Hi, we want a robotic glove set for stroke rehabilitation at home. The user has one weak or clenched hand and gets it on with the good hand or a relative's help. The set is a powered training glove for each hand, a light glove for the good hand that makes the weak one copy it, a small tabletop control box and a charger. Only one hand trains at a time. It sells under our own name and is made for us under contract, about 50,000 sets a year. Customers have no technician, so whatever wears out on a finger should be replaceable without a new glove.

It has to close and open all five digits: at least 130 degrees summed along each finger and 80 on the thumb, in about 6 seconds each way. While closing it should support a full cup, 0.5 kg shared over the five digits. The user must be able to leave any digit out, choose speed and force, and see the minutes left. If the power fails or someone stops it, the whole hand must come free. Count on two 20-minute sessions a day for three years, indoors, next to skin.

Keep each training glove under 300 g without its connection to the box, and the whole set under 1.1 kg. One size should fit wrists from 155 to 180 mm round. The box can be 150 x 100 x 55 mm at most, without plugs, and should work 0.9 m from the hand. Power comes through USB-C, 5 V and 2 A at most, from a wall charger with a Europlug.

**Design reasoning**

## What a weak hand asks of the drive

The cup is 0.1 kg a digit. Its worst place is the tip of a straight long finger. From the first bending group to the end of the cloth is 5 × 21 − 10.5 + 22 = 116.5 mm, so the moment is 0.98 N × 116.5 mm = 0.114 N m.

Two 20-minute sessions a day at 10 s a cycle make 240 cycles, or about 260,000 in three years. The drive must also let go when it is dead, and it lies on the back of a weak arm. So the heavy parts go in the box.

| Choice | Taken | Weighed against it | Why that loses |
|---|---|---|---|
| Drive | one air pump in the box, a bellows on each digit | a geared motor and cords for each digit | a small motor needs a high reduction, which holds the finger when power fails |
| Opening | vacuum in the same bellows | a return spring | a spring with the vacuum's 0.14 N m takes over half of the closing 0.23 N m |
| Leaving a digit out | a hand valve in each branch | five more solenoid valves | 5 × 0.22 A on top of 1.78 A at start is 2.9 A, over the 2 A supply |
| Bellows | 19 mm over the crests | 15 mm, same folds | 93 mm² gives 0.12 N m closing, hardly over 0.114, and 0.07 opening |

## A tube that pushes against a tape

Each digit has a corrugated tube on its back, with its axis 13 mm above the cloth. A tape that hardly stretches holds the tube's clips together. Pressure lengthens the tube and the digit curls; vacuum shortens it and the digit opens. There are no pins to line up with the wearer's joints.

The mean bore radius is (9.5 + 6.6)/2 − 0.6 = 7.45 mm, or 174 mm².

| About the cloth | Closing, +100 kPa | Opening, −60 kPa |
|---|---|---|
| Force | 17.4 N | 10.5 N |
| Moment at 13 mm | 0.23 N m | 0.14 N m |
| Taken by the folds, about 3 N mm a degree | 0.04 in a fist, 0.06 on the little finger | 0.05 when straight |
| Left | 0.17 to 0.19 N m | 0.137 − 0.054 = 0.083 N m |

The long fingers have five bending groups of four folds and the little finger four, for 160 and 150 degrees. The thumb has three, for 90. Between two lands a group works from 13 mm when straight to 13 + 13 × 0.654 = 21.5 mm at the little finger's 37.5 degrees.

The neoprene carries no pull. Polyester webbing, 20 × 0.5 mm, runs uncut along each digit; it bears 800 N at 15% stretch, so 17.4 N stretches it about 0.3%. The wearer's joints lie about 7 mm below the cloth. The back of a fist is therefore 7 × 2.79 = 20 mm longer than that of a straight finger, and the finger slides that far in a pocket 62 mm deep.

## Holding a soft tube without glue

The folds are 0.6 mm thick. The plain lands between them are thickened inward to 1.8 mm, so that they stay round in their clips under vacuum. A 14.8 mm land snaps through an 11 mm mouth. At the tip, a solid arrowhead buttons into a keyhole. The vacuum pulls its 4 mm shank with 10.5 N, or 0.8 MPa. Nothing is cemented, so a worn tube peels out.

Every holder has two 2.8 mm studs through cloth, tape and a washer. The end holders take the thrust: 19 N at the relief valve's 110 kPa, which I estimate pulls the two studs with 55 N together. That is 55/12.3 = 4.5 MPa, and an estimated 15 in the corner under a head, where PA6 bears 20 to 25 for a million strokes. Their studs stand on 7 × 3 mm keels, and a toe on the washer keeps the holder from tipping. Fleece covers the washers toward the skin.

## Five branches on one wrist

A manifold of 70 × 38 × 15 mm at the wrist feeds five quarter-turn valves. The finger valves stand about 20 mm apart, and their 28 mm wings would collide when shut. So each stands 5 mm ahead of its neighbour, and the 3.6 mm wings pass. A greased plug turns in a nitrile sleeve that it squeezes.

A plain plug would lock a shut digit's air in, at up to 100 kPa, whatever the release valve does. So the plug's bore has a side branch, and sleeve and body have a 2 mm hole in their side: shut, the valve blocks the hose and vents its digit to the room. As drawn, the vent opens at about 49° of the turn and the hose closes at about 51°. That overlap is only 0.1 mm at the plug's face, which the tolerance of the rubber's holes can use up, so the vent must be made wider.

## One pump, two directions, and a release

Two three-way solenoid valves swap the pump's ports, so one pump of 3 L/min both blows and sucks. Unpowered, the two valves are set to open the hand. A third valve, open without current, is held shut only during a session, so any stop vents the hose from pressure or vacuum.

The start is the worst electrical case: 1.2 A for the pump, 0.44 for the reversing valves, 0.08 for the release and 0.06 for the display, 1.78 A before the few hundredths for the controller and the pressure sensor. The controller is to cut off a stalled pump when the pressure stops changing, once its firmware is written.

Three touch keys and a two-digit display sit under one dark film. The keys' marks are printed on its back: power, speed and force. Each press of the last two goes one step on, and from the highest back to the lowest. Each kind of load has a plug with its own number of ways, so a wrong socket either doesn't fit or closes no circuit.

## Hoses and the copying hand

Each glove has its own hose, about 1.1 m long, 4 mm bore, with an O-ring plug. Air at 120 kPa pushes the plug out with 45 mm² × 0.12 = 5.4 N; a quarter-turn bayonet holds it. The good hand wears a knit glove whose bending finger pulls a 2 mm switch, wired to a 3.5 mm jack. The switch lies on the back of the finger, so one glove would suit one hand only; the set has two, each the other's mirror image. Each has its own lead of about 1.1 m, as 0.9 m would leave nothing to spare. A crimped ferrule keeps tugs on that lead off the switch. Inside the box the leads have slack for lifting the lid.

## Pieces at 50,000 sets

| Pieces | Material | Process | What it asks of the shape |
|---|---|---|---|
| Wraps, panels, finger cloths, pockets, straps | fabric, mostly faced neoprene | die cut, sewn | flat blanks, stud holes punched in the cut |
| Bellows | TPU, 80 Shore A | blown, bought leak-tested | one seamless tube, 0.5 mm radii in every fold |
| 56 clips, 10 collars, 10 caps, washers | PA6 | injection moulded | draft, cored feet; the cap needs a slide from below |
| Valve bodies, plugs, keepers, hose plugs, air socket, sensor pull | acetal | injection moulded | cored bores; shear step on welded keepers |
| Manifold, box shells, sensor case | ABS | injection moulded | 2.4 mm shell walls, 1° draft; ridges where welded |
| Valve sleeves, pump sleeve | NBR, EPDM | rubber moulded | a core through each bore |
| Film panel | PC, 0.5 mm | printed on its back, die cut | flat |
| Valve plates; their pads | galvanised steel; foam | stamped; die cut | two holes; plain strips |
| Board; touch springs | FR4; spring steel | etched and soldered; wound | springs reach from board to deck |

Pump, solenoid, relief and release valves, filter, pressure sensor, display, connectors, webbing, tubing, knit gloves and charger are bought.

## Sew first, snap in the air last

1. Sew wrap, panel, bindings, straps, tapes, finger cloths and pockets while everything is soft.
2. Stake the holders to their washers, then stick on the fleece.
3. Button in each bellows at the tip, then press its lands and neck in from the side.
4. Push on the valves, then the manifold, which is welded beforehand round its tubes and hose; fit the hose plug.
5. Fill the lower shell, screw the board into the upper one, connect and close.

For service the bellows snap out and the box opens with four screws. The manifold and the valves are welded and are replaced whole.

## Against the brief

| Target | Verdict |
|---|---|
| 130° fingers, 80° thumb | met in travel: 150 to 160°, and 90°; to be tested for opening a strongly clenched hand, and for the full bend once the folds have stops, as knuckles don't bend every group alike |
| 6 s each way | missed at full force. From −60 to +100 kPa the five tubes take about 2 × 155 − 0.4 × 125 = 260 mL of free air, or 5.2 s at 3 L/min, and flow falls on the way, to nothing at 120 kPa when closing and at −60 kPa when opening. 260 mL in 6 s asks for 2.6 L/min on average, and from −80 kPa, the bellows' limit, 2 × 155 − 0.2 × 125 = 285 mL asks for 2.9, so a stronger pump is needed, with a soft start to keep within 2 A |
| 0.5 kg over five digits | met: 0.114 N m needed, at least 0.17 there |
| Any digit left out | met: each of the five has its own valve, which when shut blocks the hose and vents the digit |
| Weak hand copies the good one | not shown yet: there is a light glove for either hand, but the firmware that follows it is missing. They signal just open or close, from one finger; you still have to say whether that is enough |
| Put on with the good hand or help | to be tested: the wrap opens fully |
| Speed, force, minutes left | to be tested: marked keys, display and a switched pump are there; firmware is still to be done |
| Whole hand free on a stop | met for a lost supply with the handles at their stops: the release valve vents the hose and every digit that is open to it, and a shut hand valve vents its own digit. Open for a handle left near 50°, until the vent is wider, and for the power key, until it has its firmware |
| Three years | to be tested: folds and brushed pump; the stronger pump must be chosen for 40 min × 1,095 = 730 h |
| Next to skin | to be tested: fleece covers the washers, but the fabrics' makers must show skin contact to ISO 10993 |
| Replaceable wear parts | met for the bellows, which sit dry; missed for finger cloths and pockets, which are sewn in. Each digit's cloth, pocket and tape must unfasten from the hand as one piece, together with their holders, some of which are now staked through the wrap too; that joint has to be worked out |
| Glove 300 g, set 1.1 kg | to be tested: estimates of 200 to 230 g, and 915 to 1,015 g with both light gloves, before the changes still to come |
| Wrists 155 to 180 mm | to be tested: laid out for 150 to 185 |
| Box 150 × 100 × 55 mm | met as drawn: 131 × 88 × 48 with the socket's flange; whether the stronger pump fits in the 19 × 12 × 7 mm left over is to be checked |
| 0.9 m reach | met: about 1.1 m of hose to the training glove, and about 1.1 m of lead to the light one |
| USB-C, 5 V, 2 A, Europlug | connector, voltage and plug met as drawn; current to be measured, as about 1.8 A at start leaves under a tenth and assumes 1.2 A for this pump; to be tested with the stronger one, whose soft start must hold it to 2 A |

There are three more weak spots, and the first two must change. Opening is the weaker direction, and a strongly clenched hand may resist 0.08 N m. What it needs has to be measured, and the new pump's vacuum chosen for it; −80 kPa would leave 0.18 − 0.05 = 0.13 N m. The glove has no stops of its own, so it must not run empty at full force. Each group of folds must get a stop at its bend in a full fist. A strap over the tube's back, from clip to clip, could be that stop. But it lies 22.5 mm above the cloth, so on a long finger's 32 degrees a group it needs 22.5 × 0.56 = 12.6 mm of slack. How the clips hold it, and where the slack goes on a straight finger, has to be worked out. There is no separate emergency stop; pulling the lead or unlocking the hose does that work, and the power key will once it has firmware. If users can't reach these quickly in trials, a switch in the supply must be added.

The model that follows doesn't have the folds' stops, the stronger pump, the wider vents or the finger cloths that unfasten yet. Nobody should wear the glove until the folds have their stop. The other three changes must be in before you release the set for production.

design.py (build123d, millimetres) builds the pieces and their assembly, and ends with product, the parts list, where each made piece names the folder of its shop programs. Its other words: bodies: what moves as one, the first standing still; joins: how the copies of a body hold; joints: a tree, each at 0 in the pose drawn; stops: copies that meet at the end of a range; followers: pushed along until they touch; cables: drawn only; order: each copy with the way it comes from, and how far; show: about six seconds of the product at work; beside: lies by the product; slings: cloth or cord fast to two bodies; yearly: how many are made in a year; spec: the ratings, loads, sizes and flows of such a product; drives: what moves each axis; tools: tool points with their payload. Part 1 of 3:

FILE: design.py
"""Pneumatic hand rehabilitation set: a right and a left training glove, a mirror glove for either hand, the pump box and its charger."""

import math
from collections import defaultdict
from functools import cache
from itertools import cycle

from build123d import *


DRAFT = 1  # degrees, the usual draft
LEAD = 0.3  # lead-in chamfers
SHEAR, SHEAR_L = 0.2, 0.6  # ultrasonic welds in acetal: a step on the stud, this much over size on the radius and so long, melts into its hole
DIRECTOR_W, DIRECTOR_H = 0.6, 0.35  # ultrasonic welds in ABS: a sharp ridge on one face melts into the other
STRETCH = 0.03  # the pump's sleeve is this share under size
BOND = 0.05  # play on the radius of a stud that is welded in
PLAY = 0.2  # between mouldings that slip or turn
FAR = 400  # beyond any blank

# Bellows. A finger's X runs to its tip and Z to its back; z = 0 is the middle of the cloth.
# Each digit has one seamless tube of TPU, 80 Shore A, bought leak-tested from a blow moulder: a barbed neck, six or seven groups of folds with plain lands between them, and a solid arrowhead at its closed tip.
# It comes straight and round, with its lands 25 apart, and needs no clocking: the clips stand closer than that, and so curl it.
# The one tube is drawn as a length for each link that carries it; it has no joint between them
CLIP_W, FOLDS = 8, 4
HAND_PITCH, PITCH = 24, 21  # from clip to clip on the back of the hand, and along a finger
AXIS_H = 13  # from the cloth to the tube's axis
CREST_R, ROOT_R, LAND_R, NECK_R = 9.5, 6.6, 7.4, 3.8
BEAD_R, BEAD_L = 5, 3  # behind the collar
FOLD_WALL, FOLD_R, NECK_BORE = 0.6, 0.5, 2.4  # the wall, the inner radius of every crest and root, and the blow pin's bore
LAND_WALL, LAND_RAMP = 1.8, 1.5  # each land is thickened inward, with a ramp at both ends, so that it stays round in its clip under vacuum
SHANK_R, ARROW_R, ARROW_L = 2, 3, 4.5  # the arrowhead in the tip cap
CURL = 18  # degrees that one group of folds rests at

# Holders: clips and inlet collars, open to one side, and tip caps. Each has two studs that go through cloth, tape and a washer, and are upset like a plastic snap's
CLIP_R, MOUTH, NECK_MOUTH, CLIP_WALL = 9.5, 11, 6.6, 1.5
CAP_L, CAP_SLANT, PIP_D, PIP_Z = 11, 5, 2, 4
CAP_BACK, CAP_ROOM = 2.5, 5.4  # the wall that the arrowhead is buttoned into, and the room behind it
EYE_D, EYE_DROP, WAIST_W, WAIST_R = 6.3, 4.5, 3.6, 1  # the keyhole in that wall: its eye lies so far below the shank's seat, and a rounded waist joins the two
STUD_Y, STUD_D, STUD_HEAD_D, STUD_HEAD_H, STUD_ROOT = 5, 2.8, 4.4, 0.8, 0.3
KEEL_L, PUNCH_D = 7, 3  # on collar and cap each stud stands on a keel that bears on the washer, so that the tube's thrust can't bend it
STUD_X = (KEEL_L - PUNCH_D) / 2  # at the keel's end toward the folds, which that thrust lifts
WASHER_W, WASHER_R, WASHER_FLOOR, END_WASHER_T, TOE_L, TOE_W = 17, 3, 0.9, 2.2, 10, 8

# Tubes, and the barbs that they stretch over as (tip, shank, ridge) diameters
TUBE_ID, BRANCH_OD, HOSE_OD = 4, 8, 9
INNER_ID, INNER_OD, BEND_R = 3, 6, 13  # in the box
BARB_L, BARB_BORE, INNER_BORE = 7, 2.2, 1.5
GLOVE_BARB, NECK_BARB, HOSE_BARB, INNER_BARB = (3.8, 4.6, 5.4), (4.2, 5, 5.8), (3.8, 5, 6), (3, 3.6, 4.3)

# Hand valves: a plug with a wing handle, greased, in a nitrile sleeve that it squeezes by a fifth
BARREL_D, BARREL_LOW, BARREL_HIGH, PORT_X = 11, 7, 8, 6.5
COCK_D, SEAT_D, LEDGE_Z = 6, 8.6, -4.5
BLEED_D = 2  # when shut, a side branch of the plug's bore joins the digit to a hole in the body's side, at -Y
PACKING_ID, PACKING_OD, PACKING_L, PACKING_PORT, KEY_W, KEY_TOP = 5.5, 8.7, 7.2, 3, 1.8, -2.4
HUB_D, HANDLE_L, HANDLE_W, HANDLE_H = 11, 28, 3.6, 6
LUG_ARC, LUG_H = 30, 3  # the two quarter-turn stops
KEEPER_D, KEEPER_T, STEM_D, STEM_L = 10, 1.4, 3, 4

# Manifold: a header with six barbs inside two like covers
COVER_L, COVER_W, COVER_H, COVER_R, COVER_WALL, COVER_EDGE = 70, 38, 15, 16, 1.6, 3
OUTLETS, INLET_Y = (-27, -9, 9, 27), 5.5
HEADER_L, HEADER_D, HEADER_BORE, HEADER_PORT = 63, 8.5, 5, 5
SADDLE_Y, PEG_X, PEG_Y, PEG_D, PEG_L = 18, 12.5, 18, 2.4, 3
PEG_BOSS_D, PEG_POST_D = 4.6, 2.8  # round the peg's socket, and under the peg
JAW_X, JAW_D = 7, 7.6  # ribs that squeeze each tube behind the ridge of its barb
COVER_ROOT = COVER_WALL / 2  # the radius where ribs and bosses meet the cover's walls and each other
STOPPER_L, STOPPER_T = 2.5, 1

# Ribbed hose plug
GRIP_L, GRIP_D, RIB_D, RIBS = 13, 8, 13, 4
HOSE_RIDGES = 2
NOSE_D, NOSE_L, PLUG_THROAT, SEAL_AT, SEAL_ID, SEAL_CORD = 7.6, 11, 8, 7, 4.5, 2
PIN_L, PIN_W, PIN_H = 1.8, 2.4, 5.5  # two bayonet pins, locked by a quarter turn
GUIDE_D, GUIDE_L, FUNNEL_L = 8.8, 4, 1.5  # the socket's mouth is wider than the O-ring as far as the bayonet's windows reach

# Cloth. A hand's X runs from the wrist to the fingers and Z out of its back; the right thumb is at +Y.
# The neoprene carries no pull: one uncut length of polyester webbing is sewn along the middle of each digit, and the studs of every holder go through it.
CLOTH, POCKET_T, TAPE_T = 2, 1.5, 1
WEBBING_W, WEBBING_T, WEBBING_END = 20, 0.5, 12  # that finger tape, and how far it runs on past the end studs; it is cut and punched hot
WEBBING_Z = -(CLOTH + WEBBING_T) / 2  # like the tube, the one tape is drawn as several lengths, which follow the links
LINING_T, LINING_END = 1, 11  # a strip of self-adhesive fleece over each row of washers, drawn in the same lengths
WASHER_Z = WEBBING_Z - WEBBING_T / 2  # the face of a washer that lies on the tape
LINING_Z = WASHER_Z - WASHER_FLOOR - STUD_HEAD_H - LINING_T / 2
THREAD_D, STITCH, SEAM_W, HEM = 0.5, 2, 4, 1.5  # the top stitching: its thread and step, the zigzag's width, and how far it keeps from an edge
FINGER_W, TIP_L = 25, 22
POCKET_R, POCKET_DEEP, POCKET_CELLS = 11, 16, 2
WRIST_HALF, FLARE, SEAM_X = 29, 16, 86
HAND_DEEP = 42  # from the back to the outer palm flap
LITTLE_SIDE = ((12, 65), 7, (17, 50), 2)  # (radius, angle) or a flat, on the way round to the palm
THUMB_SIDE = ((10, 75), FINGER_W)
LIFTS = {"wrap": 0, "knuckle panel": 0, "front binding": (CLOTH + TAPE_T) / 2, "thumb binding": (CLOTH + TAPE_T) / 2, "back binding": (CLOTH + TAPE_T) / 2,
         "wrist band": CLOTH, "strap": 2 * CLOTH}  # the layers, above the wrap
BINDING_W, HOOK_L, HOOK_W, HOOK_T = 8, 14, 22, 51
PALM_HOOK_L, PALM_HOOK_W, PALM_HOOK_X = 36, 30, 38  # between the two palm flaps
TACK_X, TACK_Y, TACK_L, TACK_W, TACK_TURN = 18, -8, 20, 13, -55  # the box stitch that holds the wrist band on the outer palm flap

# Digits: where the collar stands, how far the line fans out, groups of folds that lie still on the hand, groups that bend, degrees in all
FAN_X = -282
VALVE_STEP = 5  # each finger valve stands this far ahead of its neighbour at -Y and shuts clockwise, so that the wings pass and lie side by side
DIGITS = {
    "thumb": dict(collar=10, fan=None, still=3, bending=3, reach=90),
    "index": dict(collar=51, fan=6, still=2, bending=5, reach=160),
    "middle": dict(collar=56, fan=2, still=2, bending=5, reach=160),
    "ring": dict(collar=51, fan=-2, still=2, bending=5, reach=160),
    "little": dict(collar=46, fan=-6, still=2, bending=4, reach=150),
}
THUMB_DROP, THUMB_INSET = 18, 8  # the thumb slants toward the palm, from this far down its side
THUMB_GAP = 41  # from the thumb's collar to its valve
THUMB_ROLL = 35  # how far that valve is turned about its tube, toward the back of the hand
THUMB_SWING = {"right": 50, "left": 0}  # how far the tube to the thumb's valve lies bent toward the palm
MANIFOLD = Pos(-34, 0, 9) * Rot(0, -15, 0)
FINGERS = ("little", "ring", "middle", "index")
SIDE = {"right": 1, "left": -1}

# Pump box. Its middle is the origin; the keys and the hose are at +X.
BOX_W, BOX_L, BOX_R, BOX_TOP, WALL = 85, 130, 17, 48, 2.4
FEET_H, SPLIT_Z, BOTTOM_R, TOP_R = 1.5, 20, 5, 1
FLOOR_Z = FEET_H + WALL
RIM, PANEL_T = 2.2, 0.5
DECK_Z = BOX_TOP - PANEL_T - WALL
LIP_W, LIP_H = 1, 1.5
CASE_SCREWS = [(x, y) for x in (-30, 30) for y in (-53, 53)]
PILLAR_Z, PILLAR_D, WELL_D, BOSS_D, PILOT_D, CLEAR_D = 32, 9.5, 6.5, 6, 2.3, 3.2
SMALL_BOSS_D, SMALL_PILOT_D, SMALL_CLEAR_D = 4.8, 1.7, 2.4
FEET = [(x, y) for x in (-24, 24) for y in (-46, 46)]
VENT_L, VENT_W, VENT_PITCH, VENTS, VENT_Y = 22, 2, 5, 4, -50
RIB_T = 1.5
KEY_X, KEY_PITCH = 14, 31
KEYS = [(KEY_X, k * KEY_PITCH) for k in (-1, 0, 1)]
SPRING_D, SPRING_WIRE, SPRING_FREE = 10, 0.4, 11
DISPLAY_X, DISPLAY_H, DISPLAY_W, DISPLAY_T, DISPLAY_ROWS, DISPLAY_PINS = -17, 26, 36, 8.5, 20.32, 5
JACK_Y = 28

# Inside the box
BOARD_Z, BOARD_T, BOARD_X, BOARD_Y, LOBE_X, LOBE_Y, BOARD_R = 36.9, 1.6, 39.5, 40, -3, 19, 2
BOARD_TOP = BOARD_Z + BOARD_T
BOARD_SCREWS = [(x, side * y) for x, y in ((-35, 13), (29, 16)) for side in (-1, 1)]
USB_W, USB_H, USB_L = 8.9, 3.2, 6.8  # USB Type-C receptacle
USB_Z, JACK_Z, MOUTH_X = BOARD_TOP + USB_H / 2, BOARD_TOP + 2.5, 40.2
JACK_PEGS, JACK_PEG_D = [(MOUTH_X - x, JACK_Y) for x in (3.45, 10.45)], 1.5  # PJ-320D
# Each kind of load has a JST PH plug with a number of ways of its own, wired in the two outer ways: in a wrong socket it doesn't fit, or closes no circuit. The two solenoid valves lie in parallel, and may change places
PH_PITCH, PH_WAYS = 2, {"Lead": 2, "Pump lead": 3, "Release lead": 4}
LEAD_SOCKETS = [("Lead", 2.5, -13), ("Pump lead", 2.5, 0.5), ("Lead", 2.5, 13), ("Release lead", 36, -17)]  # for valve 1, pump, valve 2, release valve
PUMP_X, PUMP_Y, HEAD_D, HEAD_L, MOTOR_D, MOTOR_L, PUMP_PORTS = -23.5, 22, 27, 29, 24.4, 31, 10
TAG_L, TAG_Y, WIRE_D, LEAD_PLUG_H = 3, 8, 1.1, 7.8
SLEEVE_D, SLEEVE_L, SLEEVE_NOSE, SQUEEZE = 31, 56, 1, 0.3
CRADLES = (-28, 20.5)
END_STOPS = ((PUMP_Y + SLEEVE_NOSE + RIB_T / 2, HEAD_D - 6), (PUMP_Y - SLEEVE_L - RIB_T / 2, MOTOR_D + 1.6))  # ribs at both ends of the sleeve, and their beds
LINE_X, TAP_X, SENSOR_X, SENSOR_Y, SENSOR_H, SENSOR_PORT = 20, 29, 34, 9, 3, 3.2  # the valves' line, the tap, and the pressure sensor on it
COIL_W, COIL_H, COIL_L, VALVE_HEAD_L = 13, 15, 20, 8
CROSS_Y, LINK_L = 5, 15
LINK_END = CROSS_Y + LINK_L
SOLENOIDS = (-LINK_END - VALVE_HEAD_L - COIL_L / 2, LINK_END + COIL_L / 2)
RELEASE_X, RELEASE_W, RELEASE_H, RELEASE_L = 31.5, 8, 10, 14
PLATE_SPAN, PLATE_L, PLATE_W, PLATE_R, PLATE_T = 20, 28, 10, 2, 0.91
PAD_L, PAD_T, PAD_GAP = 12, 1.5, 1
SOCKET_D, SEAT_OD, FLANGE_D, FLANGE_T, STEM_OD, TAB_W, TAB_L = 11.5, 10, 14, 1.6, 7, 4, 10
TAP_D, TAP_ROOT, TAP_L, TAP_BORE, TAP_TUBE = 2.8, 4.5, 6, 1, (4.5, 2.5)
WALL_X = BOX_W / 2 + (BOX_TOP - SPLIT_Z) * math.tan(math.radians(DRAFT))
SOCKET_X = WALL_X + FLANGE_T

# Mirror sensor: the bending finger draws the pull, which presses a switch in the case
CASE_L, CASE_W, CASE_H, CASE_WALL, CASE_R = 16, 16, 7, 1.2, 2
PULL_GAP, ANCHOR_L, ROD_W, ROD_H, ROD_Y, ROD_Z = 15, 8, 2.4, 2, 4.2, 3.1
PULL_TRAVEL, SWITCH_L, SWITCH_W, SWITCH_H, SWITCH_Y, PLUNGER_Z, PADDLE_T = 2, 4, 6, 4, -1.5, 2.8, 2.4
PADDLE_X = -CASE_WALL - SWITCH_L - PULL_TRAVEL
LEAD_D, LEAD_Y, LEAD_Z = 2.4, -4.5, 3.6
STITCH_D, CASE_STITCHES = 1.2, [(x, y) for x in (-13, -7.5) for y in (-0.5, 4.5)]  # thread holes
ANCHOR_STITCHES = [(PULL_GAP + ANCHOR_L / 2, y) for y in (-3, 3)]

# Knit glove, lying flat: its outline as (x, y, corner radius) from the middle of the cuff's mouth
KNIT, KNIT_H = 1, 9
KNIT_OUTLINE = [(0, 43, 0), (-60, 35, 40), (-80, 47, 40), (-170, 68, 13), (-176, 40, 13), (-143, 35, 1.4), (-143, 31.6, 1.4), (-185, 32, 60), (-224, 37, 13), (-223, 7, 13), (-160, 4, 1.4), (-160, 0.6, 1.4),
                (-200, -2, 60), (-239, -11, 8), (-235, -29, 8), (-170, -22, 1.4), (-170, -25.2, 1.4), (-223, -31, 6.5), (-221, -46, 6.5), (-160, -45, 1.4), (-160, -48.4, 1.4), (-214, -51, 10), (-213, -73, 10),
                (-110, -64, 150), (-62, -44, 40), (0, -43, 0)]
WELT_L, WELT_RIBS, WELT_PITCH, WELT_HEM = 52, 17, 3.9, 3

# Where the parts of the set lie. Both training gloves rest on the table, so some of their joints meet it before the end of their range; on a raised hand they are free
HANDS = {
    "right": Pos(28, 110, 76.2) * Rot(0, 0, 200) * Rot(0, -7.5, 0) * Rot(-97.5, 0, 0),
    "left": Pos(55, 424, 62.6) * Rot(0, 0, 186) * Rot(0, -12, 0) * Rot(16, 0, 0),
}
KNIT_PLACE = Pos(83, 300, 12.95) * Rot(2.7, -2.7, 0)
SENSOR = KNIT_PLACE * Pos(-168, -11, KNIT_H) * Rot(0, 0, 186)
SECOND_KNIT = Pos(215, 290, 0) * Rot(0, 0, -90)  # the mirror image, for the other hand
SECOND_SENSOR = SECOND_KNIT * Pos(-168, 11, KNIT_H) * Rot(0, 0, 174)
SPARE_JACK = Pos(270, -40, 4.8) * Rot(0, 0, 90)
CHARGER = Pos(-205, 198, 13) * Rot(0, 0, 91)
SPARE_PLUG = Pos(-30, 560, RIB_D / 2)
RIGHT_HOSE = [(102, 148, 64), (108, 176, 40), (101, 202, 16), (81, 229, 7), (53, 254, 5), (14, 289, 4.6), (-28, 330, 4.5), (-57, 365, 4.5), (-70, 395, 4.5), (-66, 424, 4.5),
              (-35, 452, 4.7), (0, 462, 5), (33, 450, 4.6), (57, 400, 4.6), (56, 345, 4.5), (55, 301, 4.5), (68, 259, 4.5), (93, 232, 4.5), (125, 196, 4.5), (155, 160, 4.5),
              (175, 121, 4.5), (181, 80, 4.5), (171, 44, 4.7), (147, 17, 6), (118, 2, 11), (90, -1, 17)]
THUMB_LOOPS = {"right": [(93, 138, 54), (90, 150, 43), (72, 158, 36)], "left": [(123, 444, 39), (117, 464, 37)]}
LEFT_HOSE = [(119, 418, 36), (101, 407, 16), (60, 402, 14.2), (18, 399, 9), (-25, 387, 10), (-60, 375, 14), (-85, 385, 19), (-88, 412, 30), (-80, 445, 36), (-78, 485, 30), (-80, 535, 11),
             (-70, 585, 5.5), (-25, 620, 4.8), (90, 622, 4.7), (200, 620, 4.7), (232, 590, 4.7), (200, 560, 4.7), (60, 560, 5)]


# ---------------------------------------------------------------- shared geometry

UPRIGHT = Rot(0, -90, 0)  # turns X up


def along(profile, s=None):
    """The place s mm along a profile of (length, angle) steps, which starts along X and curls toward -Z."""
    s, place = sum(length for length, _ in profile) if s is None else s, Location()
    for length, angle in profile:
        part = min(s, length)
        if angle and part > 0:
            radius = length / math.radians(angle)
            place = place * Pos(0, 0, -radius) * Rot(0, angle * part / length, 0) * Pos(0, 0, radius)
        else:
            place = place * Pos(part, 0, 0)
        s -= part
    return place * Pos(s, 0, 0)


def span(angle):
    """The cloth from the middle of one clip to the middle of the next."""
    return [(CLIP_W / 2, 0), ((PITCH if angle else HAND_PITCH) - CLIP_W, angle), (CLIP_W / 2, 0)]


def way(place, x=0, y=0, z=0):
    """A direction of that place, in the frame that the place is given in."""
    return (place * Pos(x, y, z)).position - place.position


def turned(points, place=Location()):
    """A solid of revolution about the X axis of a place, from (x, radius) corners."""
    return Solid.revolve(Face(Wire.make_polygon([(x, r, 0) for x, r in points])), 360, Axis.X).moved(place)


def barb(root, size=GLOVE_BARB, ridges=1):
    """(x, radius) corners of a barb, from its root to the axis at its tip."""
    tip, shank, ridge = (d / 2 for d in size)
    ends = [root + (k + 1) * BARB_L for k in range(ridges)]
    teeth = [corner for end in ends for corner in ((end - 3.4, shank), (end - 3, ridge), (end, shank))]
    return [(root, shank), *teeth[:-1], (ends[-1], tip), (ends[-1], 0)]


def port(root, d, size=GLOVE_BARB):
    """A stub of diameter d from the origin, with a shoulder and a barb at root."""
    return [(0, 0), (0, d / 2), (root - LEAD, d / 2), *barb(root, size)]


def director(y):
    """The corners of an energy director that stands up at y on a face."""
    return [(y - DIRECTOR_W / 2, 0), (y, DIRECTOR_H), (y + DIRECTOR_W / 2, 0)]


def drilling(x0, x1, d):
    """A cored hole that narrows from x1 toward x0."""
    return [(x0, 0), (x0, d / 2), (x1, d / 2 + abs(x1 - x0) * math.tan(math.radians(0.6))), (x1, 0)]


def tubing(path, outside, bore=TUBE_ID):
    with BuildPart() as tube:
        with BuildSketch(Plane(path @ 0, z_dir=path % 0)):
            Circle(outside / 2)
            Circle(bore / 2, mode=Mode.SUBTRACT)
        sweep(path=path)
    return tube.part


def course(start, heading, through, end, arriving):
    """The points of a tube or lead, each with the way that it runs there."""
    points = [Vector(point) for point in (start, *through, end)]
    ways = [Vector(heading), *[(c - b).normalized() + (b - a).normalized() for a, b, c in zip(points, points[1:], points[2:])], Vector(arriving)]
    return [(point, toward.normalized()) for point, toward in zip(points, ways)]


def arcs(knots):
    """A path of tangent arcs through (point, direction) knots; its first and last stretch are straight."""
    knots = [(Vector(point), Vector(toward)) for point, toward in knots]
    edges = [Edge.make_line(knots[0][0], knots[1][0])]
    for (a, leaving), (b, arriving) in zip(knots[1:-2], knots[2:-1]):
        chord, bend = b - a, 2 * (1 - leaving.dot(arriving))
        ahead = chord.dot(leaving + arriving)
        arm = chord.length ** 2 / (ahead + math.sqrt(ahead ** 2 + bend * chord.length ** 2))
        middle = (a + b + (leaving - arriving) * arm) / 2
        edges += [Edge.make_tangent_arc(a, leaving, middle), Edge.make_tangent_arc(middle, chord - (leaving + arriving) * arm, b)]
    return Wire([*edges, Edge.make_line(knots[-2][0], knots[-1][0])])


def between(start, end, through=(), straight=BARB_L, last=BARB_L):
    """A tube's path from one barb's root to another's; each place has its X along its barb."""
    knots = course((start * Pos(straight, 0, 0)).position, way(start, 1), through, (end * Pos(last, 0, 0)).position, way(end, -1))
    return arcs([(start.position, way(start, 1)), *knots, (end.position, way(end, -1))])


def mirrored(part):
    with BuildPart() as other:
        mirror(part, about=Plane.XZ)
    return other.part


# ---------------------------------------------------------------- cloth

def strip(x0, x1):
    return Face.make_rect(x1 - x0, 2 * FAR).moved(Pos((x0 + x1) / 2, 0))


def draped(blank, thick, sides):
    """A cut blank laid into shape. Each side is (where its first bend starts, its profile); what lies before them all stays flat."""
    def slab(face):
        return Solid.extrude(face.moved(Pos(0, 0, -thick / 2)), (0, 0, thick))

    def rib(face, x, place):
        ys = [v.Y for v in face.vertices() if abs(v.X - x) < 1e-5] or [v.Y for v in face.intersect(Edge.make_line((x, -FAR), (x, FAR))).vertices()]
        return Wire.make_polygon([(0, min(ys), -thick / 2), (0, max(ys), -thick / 2), (0, max(ys), thick / 2), (0, min(ys), thick / 2)]).moved(place)

    def within(face, x0, x1):
        common = face.intersect(strip(x0, x1))
        return common.faces() if common else []

    solids, flat = [], blank
    for start, profile in sides:
        wing, s = blank.moved(start.inverse()), 0
        flat = flat.cut(strip(0, FAR).moved(start))
        for length, angle in [*profile, (FAR, 0)]:
            for face in within(wing, s, s + length):
                if not angle:
                    solids.append(slab(face).moved(start * along(profile, s) * Pos(-s, 0, 0)))
                    continue
                corners = sorted({round(v.X, 6) for v in face.vertices()})
                for a, b in zip(corners, corners[1:]):
                    zone, count = within(face, a, b)[0], 6 + round(angle * (b - a) / length / 15)
                    solids.append(Solid.make_loft([rib(zone, x, start * along(profile, x)) for x in (a + (b - a) * k / count for k in range(count + 1))]))
            s += length
    solids += [slab(face) for face in flat.faces()]
    return solids[0].fuse(*solids[1:], tol=1e-4).clean() if solids[1:] else solids[0]


def sewn(pattern):
    blank, thick, sides = pattern
    with BuildPart() as cloth:
        add(draped(blank, thick, sides))
    return cloth.part


def round_hand(side, lift=0, over=False):
    """The profile from the back of the hand round one side (+1 the thumb's) to the palm, for cloth that lies lift above the wrap.
    The thumb's side ends inside the other flap, unless it goes over it."""
    steps = THUMB_SIDE if side > 0 else LITTLE_SIDE
    profile = [(step[0] * math.radians(step[1]), step[1]) if isinstance(step, tuple) else (step, 0) for step in steps]
    rest = 180 - sum(angle for _, angle in profile)
    radius = (HAND_DEEP - 2 * CLOTH * (side > 0 and not over) + along(profile).position.Z) / (1 - math.cos(math.radians(rest)))
    return [(length + lift * math.radians(angle), angle) for length, angle in [*profile, (radius * math.radians(rest), rest)]]


def shoulder(side):
    """Where the back of the hand ends and that side begins."""
    return Pos(0, side * WRIST_HALF) * Rot(0, 0, side * (90 + FLARE))


def spot(side, s, t, lift=0):
    """The point of a blank that lies s round that side of the wrap and t along it."""
    grown, run = s, 0
    for length, angle in round_hand(side):
        grown += lift * math.radians(angle) * min(max((s - run) / length, 0), 1)
        run += length
    return (shoulder(side) * Pos(grown, -side * t)).position


def hand_blank(thick, lift, *outline, over=False):
    """A pattern that lies on the hand. Each item of its outline is a corner (side, s, t), or a list of such points on one curve."""
    runs = [[spot(*point, lift) for point in (item if isinstance(item, list) else [item])] for item in outline]
    with BuildSketch() as blank:
        with BuildLine():
            for run, following in zip(runs, runs[1:] + runs[:1]):
                if run[1:]:
                    Spline(*run)
                if (run[-1] - following[0]).length > 0.01:
                    Line(run[-1], following[0])
        make_face()
    sides = sorted({(item[0] if isinstance(item, list) else item)[0] for item in outline})
    return blank.face(), thick, [(shoulder(side), round_hand(side, lift, over)) for side in sides]


SEAM_T = SEAM_X / math.cos(math.radians(FLARE))
CHEEK_S = sum(length for length, _ in round_hand(-1)[:2]) - 2
THUMB_S0 = round_hand(1)[0][0]
THUMB_S1 = THUMB_S0 + FINGER_W
THUMB_SEAM = [(1, THUMB_S1, 36), (1, THUMB_S0, 66), (1, 0, SEAM_T)]
LITTLE_FRONT = [(-1, CHEEK_S, 104), (-1, 30, 92), (-1, 45, 79), (-1, 68, 69), (-1, 94, 63)]
THUMB_FRONT = [THUMB_SEAM[0], (1, 52, 37), (1, 71, 44), (1, 89, 49)]
LITTLE_BACK = [(-1, 94, 0), (-1, 70, 1), (-1, 45, 1), (-1, 22, -4), (-1, 0, -8)]
THUMB_BACK = [(1, 0, -12), (1, 25, -13), (1, 50, -5), (1, 89, 1)]
BAND_S = 24  # how far the wrist band reaches round the little finger's side
BACK_EDGE = [*LITTLE_BACK[1:3], (-1, BAND_S + 1, -3)]


def digit_root(digit, side=1):
    """Where a digit's collar stands on the hand."""
    size = DIGITS[digit]
    if size["fan"] is None:
        return shoulder(side) * along(round_hand(1), THUMB_S0 + THUMB_INSET) * Pos(0, -side * size["collar"], 0) * Rot(0, 0, side * (THUMB_DROP - 90))
    return Pos(FAN_X, 0, 0) * Rot(0, 0, side * size["fan"]) * Pos(size["collar"] - FAN_X, 0, 0)


def flat_root(digit):
    """Where a digit's collar stands on the flat blanks."""
    if DIGITS[digit]["fan"] is None:
        return shoulder(1) * Pos(THUMB_S0 + THUMB_INSET, -DIGITS[digit]["collar"]) * Rot(0, 0, THUMB_DROP - 90)
    return digit_root(digit)


HAND_CLIPS = [flat_root(digit) * Pos((k + 1) * HAND_PITCH, 0) for digit, size in DIGITS.items() for k in range(size["still"])]


def punched(pattern, clips, ends=()):
    """A pattern with holes for the studs of the clips at these places, and for the keels of the collars or caps at those."""
    blank, thick, sides = pattern
    with BuildSketch() as holed:
        add(blank)
        for place in clips:
            with Locations(place), GridLocations(0, 2 * STUD_Y, 1, 2):
                Circle(PUNCH_D / 2, mode=Mode.SUBTRACT)
        for place in ends:
            with Locations(place), GridLocations(0, 2 * STUD_Y, 1, 2):
                SlotOverall(KEEL_L, PUNCH_D, mode=Mode.SUBTRACT)
    return holed.face(), thick, sides


def wrap_pattern():
    little_flap = [LITTLE_FRONT[-1], (-1, 109, 53), (-1, 116, 33), (-1, 109, 11), LITTLE_BACK[0]]
    thumb_flap = [THUMB_BACK[-1], (1, 106, 8), (1, 114, 25), (1, 107, 43), THUMB_FRONT[-1]]
    plain = hand_blank(CLOTH, 0, (-1, 0, SEAM_T), LITTLE_FRONT, little_flap, LITTLE_BACK, THUMB_BACK, thumb_flap, THUMB_FRONT[::-1], *THUMB_SEAM[1:])
    return punched(plain, HAND_CLIPS, [flat_root(digit) for digit in DIGITS])


def digit_edges(digit):
    """The two corners of the knuckle panel at which a digit's cloth begins."""
    return [(flat_root(digit) * Pos(DIGITS[digit]["still"] * HAND_PITCH, y, 0)).position for y in (FINGER_W / 2, -FINGER_W / 2)]


KNUCKLE_SEAM = [spot(*corner) for corner in (LITTLE_FRONT[0], (-1, 0, SEAM_T), *THUMB_SEAM[::-1])]
THUMB_WEB = [digit_edges("thumb")[1], spot(1, THUMB_S0, 87), spot(1, 0, 99), digit_edges("index")[0]]


def panel_pattern():
    """The band across the knuckles, up to the first bending cell of each digit, with the thumb's web and a cheek beside the little finger."""
    roots = [corner for digit in FINGERS[::-1] for corner in digit_edges(digit)]
    cheek = [spot(-1, s, t) for s, t in ((1, 106), (6, 114), (12, 119), (CHEEK_S, 121))]
    with BuildSketch() as blank:
        with BuildLine():
            Polyline(cheek[-1], *KNUCKLE_SEAM, digit_edges("thumb")[0], *THUMB_WEB[:-1], *roots, cheek[0])
            Spline(*cheek)
        make_face()
    return punched((blank.face(), CLOTH, [(shoulder(-1), round_hand(-1)), (shoulder(1), round_hand(1)[:1])]), HAND_CLIPS)


def binding_pattern(edge, inward):
    """Tape along one edge of the wrap."""
    return hand_blank(TAPE_T, LIFTS["front binding"], edge, [(side, s, t + inward) for side, s, t in edge[::-1]])


def front_binding_pattern():
    return binding_pattern(LITTLE_FRONT, -BINDING_W - 1)


def thumb_binding_pattern():
    return binding_pattern(THUMB_FRONT[:-1], -BINDING_W)


def back_binding_pattern():
    return binding_pattern(BACK_EDGE, BINDING_W)


def band_pattern():
    """The strap's first half. It is sewn to the outer palm flap only, crosses the palm's opening, and slides behind the thumb's collar and over the back of the wrist."""
    ahead, behind = [(1, 6, 3), (1, 30, 1), (1, 55, 2), (1, 78, 10), (1, 102, 20)], [(1, 109, 1), (1, 84, -9), (1, 58, -17), (1, 30, -18), (1, 6, -16)]  # on the palm
    return hand_blank(CLOTH, LIFTS["wrist band"], behind[::-1], ahead[::-1], (-1, 0, 22), (-1, BAND_S, 32), (-1, BAND_S, -4), (-1, 0, -10), over=True)


def strap_pattern():
    """The strap's free end, which slants forward round the little finger's side and hooks on the flap that the band starts from: so the two make a loop round the wrist."""
    front, back = [(-3, 30), (17, 47), (31, 62), (41, 68), (50, 65), (55, 57)], [(55, 46), (49, 34), (38, 23), (28, 12), (19, 0)]
    return hand_blank(CLOTH, LIFTS["strap"], *[[(-1, s, t) for s, t in edge] for edge in (front, back)])


def ribbon(width, thick, lift, angles, tail=0, nose=0, shift=0):
    """A strip that lies lift above the middle of a digit's cloth, from the middle of one holder over groups of folds at these angles.
    A tail runs on behind the collar, a nose beyond the tip cap; other ends lie shift ahead of their holder's middle. Gives its pattern, its clips' places, and its collar's or cap's."""
    profile = [(length + lift * math.radians(angle), angle) for cell in angles for length, angle in span(cell)]
    run = sum(length for length, _ in profile)
    holders = [Pos(run * k / len(angles), 0) for k in range(len(angles) + 1)]
    start, end = -CLIP_W / 4 if tail else shift, run + (CLIP_W / 4 if nose else shift)
    with BuildSketch() as blank:
        with BuildLine():
            Line((start, -width / 2), (end, -width / 2))
            Line((end, width / 2), (start, width / 2))
            for x, beyond, turn in ((end, nose, -90), (start, tail, 90)):
                if beyond:
                    EllipticalCenterArc((x, 0), beyond - CLIP_W / 4, width / 2, start_angle=turn, arc_size=180)
                else:
                    Line((x, -width / 2), (x, width / 2))
        make_face()
    ends = [holders.pop(k) for k, beyond in ((0, tail), (-1, nose)) if beyond]
    return (blank.face(), thick, [(Pos(CLIP_W / 2, 0), profile[1:])] * any(angles)), holders, ends


def link_pattern(spans):
    """A finger's cloth from the middle of one clip over so many groups of folds."""
    return punched(*ribbon(FINGER_W, CLOTH, 0, [CURL] * spans))


def fingertip_pattern():
    """The last length, from under the last clip to beyond the tip cap."""
    return punched(*ribbon(FINGER_W, CLOTH, 0, [CURL], nose=TIP_L))


def make_finger_tape(angles, tail=0, nose=0):
    """The length of a digit's tape that lies under these groups of folds."""
    return sewn(punched(*ribbon(WEBBING_W, WEBBING_T, WEBBING_Z, angles, tail, nose, CLIP_W / 4)))


def make_lining(angles, tail=0, nose=0):
    """Likewise of the fleece between its washers and the hand."""
    return sewn(ribbon(WASHER_W, LINING_T, LINING_Z, angles, tail, nose, CLIP_W / 4)[0])


def pocket_frame():
    """The pocket is a straight half tube from its mouth to the fingertip; this is its crown line, from the clip at its mouth."""
    mouth, tip = Vector(0, 0, -POCKET_DEEP), (along(span(CURL) * POCKET_CELLS) * Pos(TIP_L - 2, 0, -CLOTH / 2 - POCKET_T / 2)).position
    return Location(Plane(mouth, x_dir=tip - mouth, z_dir=(tip - mouth).cross(Vector(0, 1, 0))))


def pocket_pattern():
    half, run, crown = math.pi * POCKET_R / 2, POCKET_CELLS * PITCH + TIP_L - 2, pocket_frame().inverse()
    edge = []
    for share in (0, 0.12, 0.24, 0.36, 0.48, 0.6, 0.7, 0.8, 0.88, 0.94, 0.98):
        seam = (crown * along(span(CURL) * POCKET_CELLS, share * run) * Pos(0, 0, -CLOTH / 2)).position
        under = seam.Z - POCKET_T / 2 * max(1 - seam.Z / POCKET_R, 0)
        edge.append((POCKET_R * math.acos(1 - under / POCKET_R) if under < POCKET_R else half + under - POCKET_R, seam.X))
    tip = (crown * along(span(CURL) * POCKET_CELLS, run) * Pos(0, 0, -CLOTH / 2 - POCKET_T / 2)).position.X
    with BuildSketch() as blank:
        with BuildLine():
            seam = Spline(*[(half - s, t) for s, t in edge], (half, tip), *[(half + s, t) for s, t in edge[::-1]])
            Line(seam @ 1, seam @ 0)
        make_face()
    return blank.face(), POCKET_T, [(Location(), [(2 * half, 180)])]


def pocket_place():
    return pocket_frame() * Location(Plane((0, -POCKET_R, POCKET_R), x_dir=(0, 0, -1), z_dir=(0, -1, 0)))


def palm_hook_pattern():
    """Hook tape that closes the palm flaps."""
    return RectangleRounded(PALM_HOOK_L, PALM_HOOK_W, 4, mode=Mode.PRIVATE).face(), CLOTH, []


def hook_pattern():
    """Hook tape under the strap's end."""
    length, angle = round_hand(-1, CLOTH)[-1]
    return Face.make_rect(HOOK_L, HOOK_W).moved(Pos(HOOK_L / 2, 0)), CLOTH, [(Location(), [(HOOK_L, angle * HOOK_L / length)])]


@cache
def make_right_wrap():
    return sewn(wrap_pattern())


@cache
def make_right_knuckle_panel():
    return sewn(panel_pattern())


@cache
def make_right_front_binding():
    return sewn(front_binding_pattern())


@cache
def make_right_thumb_binding():
    return sewn(thumb_binding_pattern())


@cache
def make_right_back_binding():
    return sewn(back_binding_pattern())


@cache
def make_right_wrist_band():
    return sewn(band_pattern())


@cache
def make_right_strap():
    return sewn(strap_pattern())


def make_left_wrap():
    return mirrored(make_right_wrap())


def make_left_knuckle_panel():
    return mirrored(make_right_knuckle_panel())


def make_left_front_binding():
    return mirrored(make_right_front_binding())


def make_left_thumb_binding():
    return mirrored(make_right_thumb_binding())


def make_left_back_binding():
    return mirrored(make_right_back_binding())


def make_left_wrist_band():
    return mirrored(make_right_wrist_band())


def make_left_strap():
    return mirrored(make_right_strap())


def make_hook_patch():
    return sewn(hook_pattern())


def make_palm_hook():
    return sewn(palm_hook_pattern())


def make_short_finger_cloth():
    return sewn(link_pattern(1))


def make_long_finger_cloth():
    return sewn(link_pattern(2))


def make_fingertip_cloth():
    return sewn(fingertip_pattern())


def make_pocket():
    return sewn(pocket_pattern())


# ---------------------------------------------------------------- bellows and what holds them

TURN_R, LAND_BORE_R = FOLD_R + FOLD_WALL / 2, LAND_R - LAND_WALL


def on_axis(angles, s):
    """The tube's axis, s along the cloth from the middle of the first holder."""
    return along([part for angle in angles for part in span(angle)], s) * Pos(0, 0, AXIS_H)


def turns(angles, first, last):
    """Where the wall turns, as (place, radius of the turn's centre, +1 at a crest or -1 at a root). first, last: the tube's radius before and after these groups of folds."""
    found, s = [], CLIP_W / 2
    for k, angle in enumerate(angles):
        length = span(angle)[1][0]
        radii = [LAND_R if k else first, *[CREST_R, ROOT_R] * (FOLDS - 1), CREST_R, LAND_R if angles[k + 1:] else last]
        for i, radius in enumerate(radii):
            found.append((on_axis(angles, s + length * i / (2 * FOLDS)), radius - FOLD_R - FOLD_WALL if i % 2 else radius + FOLD_R, 1 if i % 2 else -1))
        s += length + CLIP_W
    return found


def flank(first, second):
    """The slope of the wall between two turns."""
    if first[2] == second[2]:
        return 0
    run, rise = (second[0].position - first[0].position).length, first[2] * (second[1] - first[1])
    return math.atan2(run, rise) - math.acos(2 * TURN_R / math.hypot(run, rise))


def folded(bends, depth, behind, land, ahead):
    """The solid that lies so deep under the folds' outer face. behind, land, ahead: (x, radius) corners from the first turn, from each turn before a land, and from the last."""
    def ring(place, x, r):
        return Edge.make_circle(r, Plane((x, 0, 0), x_dir=(0, 1, 0), z_dir=(1, 0, 0))).moved(place)

    slopes = [0, *[flank(*pair) for pair in zip(bends, bends[1:])], 0]
    faces, rims = [], []
    for k, (place, centre, sign) in enumerate(bends):
        radius = TURN_R + sign * (FOLD_WALL / 2 - depth)
        arc = [(radius * math.sin(u), centre + sign * radius * math.cos(u)) for u in (-slopes[k], (slopes[k + 1] - slopes[k]) / 2, slopes[k + 1])]
        before = [*behind, arc[0]] if k == 0 else arc[:1]
        after = [arc[2], *ahead] if k == len(bends) - 1 else [arc[2], *land] if bends[k + 1][2] == sign else arc[2:]
        edges = [Edge.make_three_point_arc(*arc), *[Edge.make_line(*pair) for run in (before, after) for pair in zip(run, run[1:])]]
        faces += [Face.revolve(edge, 360, Axis.X).moved(place) for edge in edges]
        rims += [(place, *arc[0]), (place, *after[-1])]
    faces += [Face.make_surface_from_curves(ring(*one), ring(*other)) for one, other in zip(rims[1::2], rims[2::2])]
    return Solid(Shell(faces)).fix()


def land_end():
    """An end of a length of tube, as its radius and the (distance from the last turn, radius) corners of its outside and of its room: here half a land."""
    half = CLIP_W / 2
    return LAND_R, [(half, LAND_R), (half, 0)], [(LAND_RAMP, LAND_BORE_R), (half + 1, LAND_BORE_R), (half + 1, 0)]


def neck_end():
    """The neck that the collar holds, its bead, and the barb for the finger's tube."""
    root = CLIP_W + BEAD_L
    outside = [(CLIP_W + PLAY, NECK_R), (CLIP_W + 2 * PLAY, BEAD_R), (root - 1, BEAD_R), (root - LEAD, BRANCH_OD / 2), *barb(root, NECK_BARB)]
    return NECK_R, outside, [(CLIP_W, NECK_BORE / 2), (root + BARB_L + 1, NECK_BORE / 2), (root + BARB_L + 1, 0)]


def tip_end():
    """Pinched shut into a shank and an arrowhead."""
    catch = CAP_BACK + PLAY
    outside = [(catch, SHANK_R), (catch, ARROW_R), (catch + ARROW_L / 4, ARROW_R), (catch + ARROW_L, SHANK_R - 0.5), (catch + ARROW_L, 0)]
    return SHANK_R, outside, [(FOLD_WALL, 0)]


def bellows(angles, rear, front):
    (first, *behind), (last, *ahead) = rear, front
    lands = [], [(LAND_RAMP, LAND_BORE_R), (CLIP_W - LAND_RAMP, LAND_BORE_R)]
    with BuildPart() as tube:
        for depth, back, land, on, mode in zip((0, FOLD_WALL), behind, lands, ahead, (Mode.ADD, Mode.SUBTRACT)):
            add(folded(turns(angles, first, last), depth, [(-x, r) for x, r in back[::-1]], land, on), mode=mode)
    return tube.part


def make_straight_bellows():
    return bellows([0] * DIGITS["index"]["still"], neck_end(), land_end())


def make_thumb_bellows():
    return bellows([0] * DIGITS["thumb"]["still"], neck_end(), land_end())


def make_curled_bellows():
    return bellows([CURL], land_end(), land_end())


def make_tip_bellows():
    return bellows([CURL], land_end(), tip_end())


def holder_outline(x):
    """Round on top, with straight sides down to the cloth."""
    with BuildSketch(Plane.YZ.offset(x)) as outline:
        with BuildLine():
            Polyline((CLIP_R, AXIS_H), (CLIP_R, CLOTH / 2), (-CLIP_R, CLOTH / 2), (-CLIP_R, AXIS_H))
            ThreePointArc((-CLIP_R, AXIS_H), (0, AXIS_H + CLIP_R), (CLIP_R, AXIS_H))
        make_face()
    return outline.sketch


def holder_inside():
    """A holder's outline less its wall, as (y, z)."""
    with BuildSketch() as inside:
        add(Plane.YZ.to_local_coords(holder_outline(0)))
        offset(amount=-CLIP_WALL)
    return inside.sketch


def studs(upset, x=0, foot=CLOTH / 2, root=STUD_ROOT):
    """A holder's two studs at x, with their heads or as moulded; they flare by root at their foot."""
    radius, top, seat = STUD_D / 2, foot + PLAY, WASHER_Z - WASHER_FLOOR
    rim, end = (STUD_HEAD_D / 2, seat - STUD_HEAD_H) if upset else (radius, seat - STUD_HEAD_H * (STUD_HEAD_D / STUD_D) ** 2)
    head = [(seat, radius), (seat, rim)] if upset else []
    corners = [(top, 0), (top, radius + root), (foot, radius + root), (foot - 2 * root, radius), *head, (end + LEAD, rim), (end, rim - LEAD), (end, 0)]
    return [turned(corners, Pos(x, side * STUD_Y, 0) * UPRIGHT) for side in (-1, 1)]


def keels(upset, x):
    """The two keels of a collar or cap, with their studs at x."""
    with BuildPart() as pair:
        with BuildSketch(Plane.XY.offset(WASHER_Z)):
            with GridLocations(0, 2 * STUD_Y, 1, 2):
                SlotOverall(KEEL_L, PUNCH_D)
        extrude(amount=WEBBING_T + CLOTH + PLAY)
        add(studs(upset, x, WASHER_Z, (PUNCH_D - STUD_D) / 2))
    return pair.part


def open_band(bore, mouth, parting=0):
    """The tube is pressed in through the mouth at -Y."""
    with BuildSketch(Plane.YZ.offset(parting)) as outline:
        add(Plane.YZ.to_local_coords(holder_outline(0)))
        with Locations((0, AXIS_H)):
            Circle(bore, mode=Mode.SUBTRACT)
            Rectangle(CLIP_R, mouth, align=(Align.MAX, Align.CENTER), mode=Mode.SUBTRACT)
        fillet(outline.vertices().filter_by(lambda v: v.X < 0 and v.Y > CLOTH), 0.6)
    with BuildPart() as band:
        for side in (-1, 1):
            extrude(outline.sketch, amount=CLIP_W / 2 - side * parting, dir=(side, 0, 0), taper=0.55)
    return band.part


def make_clip(upset=True):
    # The foot is cored from both faces, up to a web over the studs
    with BuildSketch(Plane.YZ.offset(CLIP_W / 2)) as pocket:
        add(holder_inside())
        with Locations((0, AXIS_H)):
            Circle(LAND_R + CLIP_WALL, mode=Mode.SUBTRACT)
            Rectangle(2 * CLIP_R, MOUTH + 2 * CLIP_WALL, mode=Mode.SUBTRACT)
    with BuildPart() as clip:
        add(open_band(LAND_R, MOUTH))
        core = extrude(pocket.sketch, amount=(CLIP_W - STUD_D) / 2, dir=(-1, 0, 0), taper=DRAFT, mode=Mode.SUBTRACT)
        mirror(core, about=Plane.YZ, mode=Mode.SUBTRACT)
        add(studs(upset))
    return clip.part


def make_inlet_collar(upset=True):
    """A clip for the tube's neck, between the first fold and the bead."""
    # It is cored from the face that the fold covers, beside the studs
    groove, foot = CLIP_R - NECK_R - 2 * CLIP_WALL, AXIS_H - NECK_R - CLOTH / 2
    with BuildSketch(Plane.YZ.offset(CLIP_W / 2)) as pockets:
        with BuildLine(mode=Mode.PRIVATE) as middle:
            CenterArc((0, AXIS_H), (CLIP_R + NECK_R) / 2, -20, 130)
        SlotArc(middle.wire(), groove)
        with Locations((0, (CLOTH + foot) / 2)):
            RectangleRounded(2 * STUD_Y - STUD_D, foot - 2 * CLIP_WALL, 1)
        with Locations((0, AXIS_H / 2)), GridLocations(CLIP_R + NECK_R, 0, 2, 1):
            Circle(groove / 2)
    with BuildPart() as collar:
        add(open_band(NECK_R, NECK_MOUTH, STUD_X))
        extrude(pockets.sketch, amount=CLIP_W - 2 * CLIP_WALL, dir=(-1, 0, 0), taper=DRAFT, mode=Mode.SUBTRACT)
        add(keels(upset, STUD_X))
    return collar.part


def cap_room(low=CLOTH / 2):
    """The room for the arrowhead, cored from below."""
    top = AXIS_H + CLIP_R - CAP_BACK
    with BuildPart() as room:
        for z in (top, low):
            grow = 2 * (top - z) * math.tan(math.radians(0.55))
            with BuildSketch(Plane((CAP_BACK + (CAP_ROOM - CLIP_W) / 2, 0, z))):
                RectangleRounded(CAP_ROOM + grow, 2 * ARROW_R + PLAY + grow, 0.5)
        loft()
    return room.part


def cap_pockets():
    """They core the cap's two cheeks from its back."""
    inner, outer, low, high = ARROW_R + PLAY + CLIP_WALL, CLIP_R - CLIP_WALL, CLOTH / 2 + CAP_BACK, AXIS_H + ARROW_R
    with BuildPart() as pockets:
        with BuildSketch(Plane.YZ.offset(-CLIP_W / 2)):
            with Locations((0, (low + high) / 2)), GridLocations(inner + outer, 0, 2, 1):
                RectangleRounded(outer - inner, high - low, 1.2)
        extrude(amount=CAP_BACK + CAP_ROOM, dir=(1, 0, 0), taper=DRAFT)
    return pockets.part


def cap_keyhole():
    """The arrowhead passes freely through its eye, and the shank snaps up through its waist. The last fold covers it."""
    with BuildPart() as keyhole:
        with BuildSketch(Plane.YZ.offset(-CLIP_W / 2)) as outline:
            with Locations((0, AXIS_H)):
                Circle(SHANK_R + PLAY / 2)
                Rectangle(WAIST_W, EYE_DROP, align=(Align.CENTER, Align.MAX))
            with Locations((0, AXIS_H - EYE_DROP)):
                Circle(EYE_D / 2)
            fillet(outline.edges().filter_by(GeomType.LINE).vertices(), WAIST_R)
        extrude(amount=CAP_BACK + CAP_ROOM / 2, dir=(1, 0, 0), taper=0.6)
    return keyhole.part

def make_tip_cap(upset=True):
    """The last fold pushes on its back; the arrowhead is buttoned into that wall, and holds against the vacuum."""
    back = -CLIP_W / 2
    with BuildPart() as cap:
        extrude(holder_outline(-STUD_X), amount=CAP_L + back + STUD_X, dir=(1, 0, 0), taper=0.6)
        split(bisect_by=Plane((CAP_L + back, 0, 0), z_dir=way(Rot(0, -CAP_SLANT, 0), 1)), keep=Keep.BOTTOM)
        fillet(cap.faces().sort_by(Axis.X)[-1].edges(), 1)
        extrude(holder_outline(-STUD_X), amount=-back - STUD_X, dir=(-1, 0, 0), taper=0.6)
        add(cap_room(), mode=Mode.SUBTRACT)
        add(cap_pockets(), mode=Mode.SUBTRACT)
        add(cap_keyhole(), mode=Mode.SUBTRACT)
        # Its mouth is rounded like the root of the fold that lies on it
        fillet(cap.faces().sort_by(Axis.X)[0].inner_wires().sort_by(Axis.Y)[1].edges(), FOLD_R)
        # The round pad that the gate is cut from
        with Locations((-STUD_X, -CLIP_R, PIP_Z)):
            Cylinder(PIP_D / 2, 2 * PLAY, rotation=(90, 0, 0))
        add(keels(upset, -STUD_X))
    return cap.part


def washer(outline, thick, x=0):
    """Rounded toward the hand, with the studs' heads sunk in it."""
    hole, well = (STUD_D + PLAY / 2) / 2, (STUD_HEAD_D + PLAY) / 2
    seat = [(0, 0), (0, hole + PLAY), (-PLAY, hole), (-WASHER_FLOOR, hole), (-WASHER_FLOOR, well), (-thick, well + 0.05), (-thick, 0)]
    with BuildPart() as plate:
        extrude(outline, amount=thick, dir=(0, 0, -1))
        fillet(plate.faces().sort_by(Axis.Z)[0].edges(), 1)
        for side in (-1, 1):
            add(turned(seat, Pos(x, side * STUD_Y, 0) * UPRIGHT), mode=Mode.SUBTRACT)
    return plate.part


def make_clip_washer():
    with BuildSketch() as outline:
        RectangleRounded(CLIP_W, WASHER_W, WASHER_R)
    return washer(outline.sketch, WASHER_FLOOR + STUD_HEAD_H)


def make_end_washer():
    """Its toe points away from the folds, and keeps collar or cap from tipping."""
    half = [(-CLIP_W / 2 - STUD_X, WASHER_W / 2), (CLIP_W / 2, WASHER_W / 2), (TOE_L, TOE_W / 2)]
    with BuildSketch() as outline:
        Polygon(*half[::-1], *[(x, -y) for x, y in half], align=None)
        fillet(outline.vertices(), WASHER_R)
    return washer(outline.sketch, END_WASHER_T, -STUD_X)


# ---------------------------------------------------------------- hand valves, manifold and tubes

def taper(d, z):
    """The radius at z of the plug or its seat, which is d across at the ports."""
    return d / 2 + z * math.tan(math.radians(0.6))


def stop_sectors(arc, inner, outer, z):
    """Two, opposite each other; the handle lies along the tube when a lug stands at the end of its gap, and shuts clockwise."""
    wall = Face(Wire.make_polygon([(inner, 0, z - LUG_H), (outer, 0, z - LUG_H), (outer, 0, z), (inner, 0, z)]))
    return [Solid.revolve(wall, arc, Axis.Z).moved(Rot(0, 0, turn + LUG_ARC / 2 - arc)) for turn in (135, 315)]


def valve_seat_bore():
    """(z, radius) corners: the plug's lower journal, the ledge, and the seat of the sleeve."""
    journal = (COCK_D + PLAY) / 2
    return [(-BARREL_LOW, 0), (-BARREL_LOW, journal), (LEDGE_Z, journal + 0.03), (LEDGE_Z, taper(SEAT_D, LEDGE_Z)), (BARREL_HIGH - LEAD, taper(SEAT_D, BARREL_HIGH - LEAD)),
            (BARREL_HIGH, taper(SEAT_D, BARREL_HIGH) + LEAD / 2), (BARREL_HIGH, 0)]


def make_valve_body():
    with BuildPart() as body:
        add(turned([(-BARREL_LOW, 0), (-BARREL_LOW, BARREL_D / 2 - 0.1), (0, BARREL_D / 2), (BARREL_HIGH, BARREL_D / 2 - 0.1), (BARREL_HIGH, 0)], UPRIGHT))
        for turn in (0, 180):
            add(turned(port(PORT_X, BRANCH_OD - 1), Rot(0, 0, turn)))
        for turn in (0, 180):
            add(turned(drilling(0, PORT_X + BARB_L, BARB_BORE), Rot(0, 0, turn)), mode=Mode.SUBTRACT)
        add(turned(drilling(0, BARREL_D, BLEED_D), Rot(0, 0, -90)), mode=Mode.SUBTRACT)
        add(turned(valve_seat_bore(), UPRIGHT), mode=Mode.SUBTRACT)
        add(stop_sectors(90 + LUG_ARC, COCK_D / 4, BARREL_D, BARREL_HIGH), mode=Mode.SUBTRACT)
        # Two keys keep the sleeve's holes on the ports
        with Locations(*[(0, side * (SEAT_D / 2 - 0.3), LEDGE_Z) for side in (-1, 1)]):
            Box(KEY_W, 1.4, KEY_TOP - LEDGE_Z, align=(Align.CENTER, Align.CENTER, Align.MIN))
    return body.part


def make_valve_sleeve():
    with BuildPart() as sleeve:
        Cylinder(PACKING_OD / 2, PACKING_L)
        Cylinder(PACKING_ID / 2, PACKING_L, mode=Mode.SUBTRACT)
        Cylinder(PACKING_PORT / 2, BARREL_D, rotation=(0, 90, 0), mode=Mode.SUBTRACT)
        # The vent's hole is on both sides, so that the sleeve fits either way round; the body's wall shuts the other
        Cylinder(BLEED_D / 2, BARREL_D, rotation=(90, 0, 0), mode=Mode.SUBTRACT)
        with Locations((0, 0, KEY_TOP)):
            Box(KEY_W + PLAY, BARREL_D, PACKING_L, align=(Align.CENTER, Align.CENTER, Align.MAX), mode=Mode.SUBTRACT)
    return sleeve.part


def make_valve_plug():
    low, high = -BARREL_LOW - PLAY, BARREL_HIGH + PLAY
    top, collar = high + HANDLE_H, BARREL_HIGH - LUG_H - PLAY
    with BuildPart() as plug:
        with BuildSketch(Plane.XY.offset(high)):
            Circle(HUB_D / 2)
            SlotOverall(HANDLE_L, HANDLE_W)
        extrude(amount=HANDLE_H, taper=2 * DRAFT)
        fillet(plug.faces().sort_by(Axis.Z)[-1].edges(), 0.6)
        # The stem, and a collar that is its upper journal and keeps the sleeve in
        add(turned([(low, 0), (low, taper(COCK_D, low) - 0.4), (low + 1, taper(COCK_D, low + 1)), (collar, taper(COCK_D, collar)),
                    (collar, taper(SEAT_D - 1.5 * PLAY, collar)), (high, taper(SEAT_D - 1.5 * PLAY, high)), (high, 0)], UPRIGHT))
        add(stop_sectors(LUG_ARC, COCK_D / 2, HUB_D / 2 - 0.1, high))
        add(turned([(top, 0), (top, 3.2), (top - 3, 3), (top - 4, 1.9), (2.6, 1.7), (2.6, 0)], UPRIGHT), mode=Mode.SUBTRACT)
        add(turned([(low, 0), (low, (STEM_D + LEAD) / 2), (low + LEAD, STEM_D / 2), (low + STEM_L + 0.4, STEM_D / 2), (low + STEM_L + 0.4, 0)], UPRIGHT), mode=Mode.SUBTRACT)
        Cylinder(BARB_BORE / 2, BARREL_D, rotation=(0, 90, 0), mode=Mode.SUBTRACT)
        add(turned(drilling(0, BARREL_D / 2, BLEED_D), Rot(0, 0, 90)), mode=Mode.SUBTRACT)
    return plug.part


def make_valve_keeper():
    with BuildPart() as keeper:
        with BuildSketch(Plane.XZ):
            Polygon((0, -KEEPER_T), (KEEPER_D / 2 - LEAD, -KEEPER_T), (KEEPER_D / 2, 0), (STEM_D / 2 + SHEAR, 0), (STEM_D / 2 + SHEAR, SHEAR_L), (STEM_D / 2 - BOND, SHEAR_L + SHEAR),
                    (STEM_D / 2 - BOND, STEM_L - LEAD), (STEM_D / 2 - LEAD, STEM_L), (0, STEM_L), align=None)
        revolve(axis=Axis.Z)
    return keeper.part


HEADER_PORTS = [Pos(0, y, 0) for y in OUTLETS] + [Pos(0, y, 0) * Rot(0, 0, 180) for y in (-INLET_Y, INLET_Y)]
NOTCHES = [d + 0.8 for d in [BRANCH_OD] * 4 + [HOSE_OD] * 2]


def header_bore():
    """(y, radius) corners from the middle to one end."""
    mouth = HEADER_L / 2
    return [(0, 0), (0, HEADER_BORE / 2 - 0.35), (mouth - STOPPER_L, HEADER_BORE / 2), (mouth - LEAD, HEADER_BORE / 2), (mouth, HEADER_BORE / 2 + LEAD), (mouth, 0)]


def make_manifold_header():
    end = [(HEADER_L / 2 - 0.04, HEADER_D / 2), (HEADER_L / 2, HEADER_BORE / 2), (HEADER_L / 2, 0)]
    with BuildPart() as header:
        add(turned([*[(-y, r) for y, r in end[::-1]], *end], Rot(0, 0, 90)))
        for place in HEADER_PORTS:
            add(turned(port(HEADER_PORT, 6), place))
        for place in HEADER_PORTS:
            add(turned(drilling(0, HEADER_PORT + BARB_L, BARB_BORE), place), mode=Mode.SUBTRACT)
        for turn in (90, -90):
            add(turned(header_bore(), Rot(0, 0, turn)), mode=Mode.SUBTRACT)
    return header.part
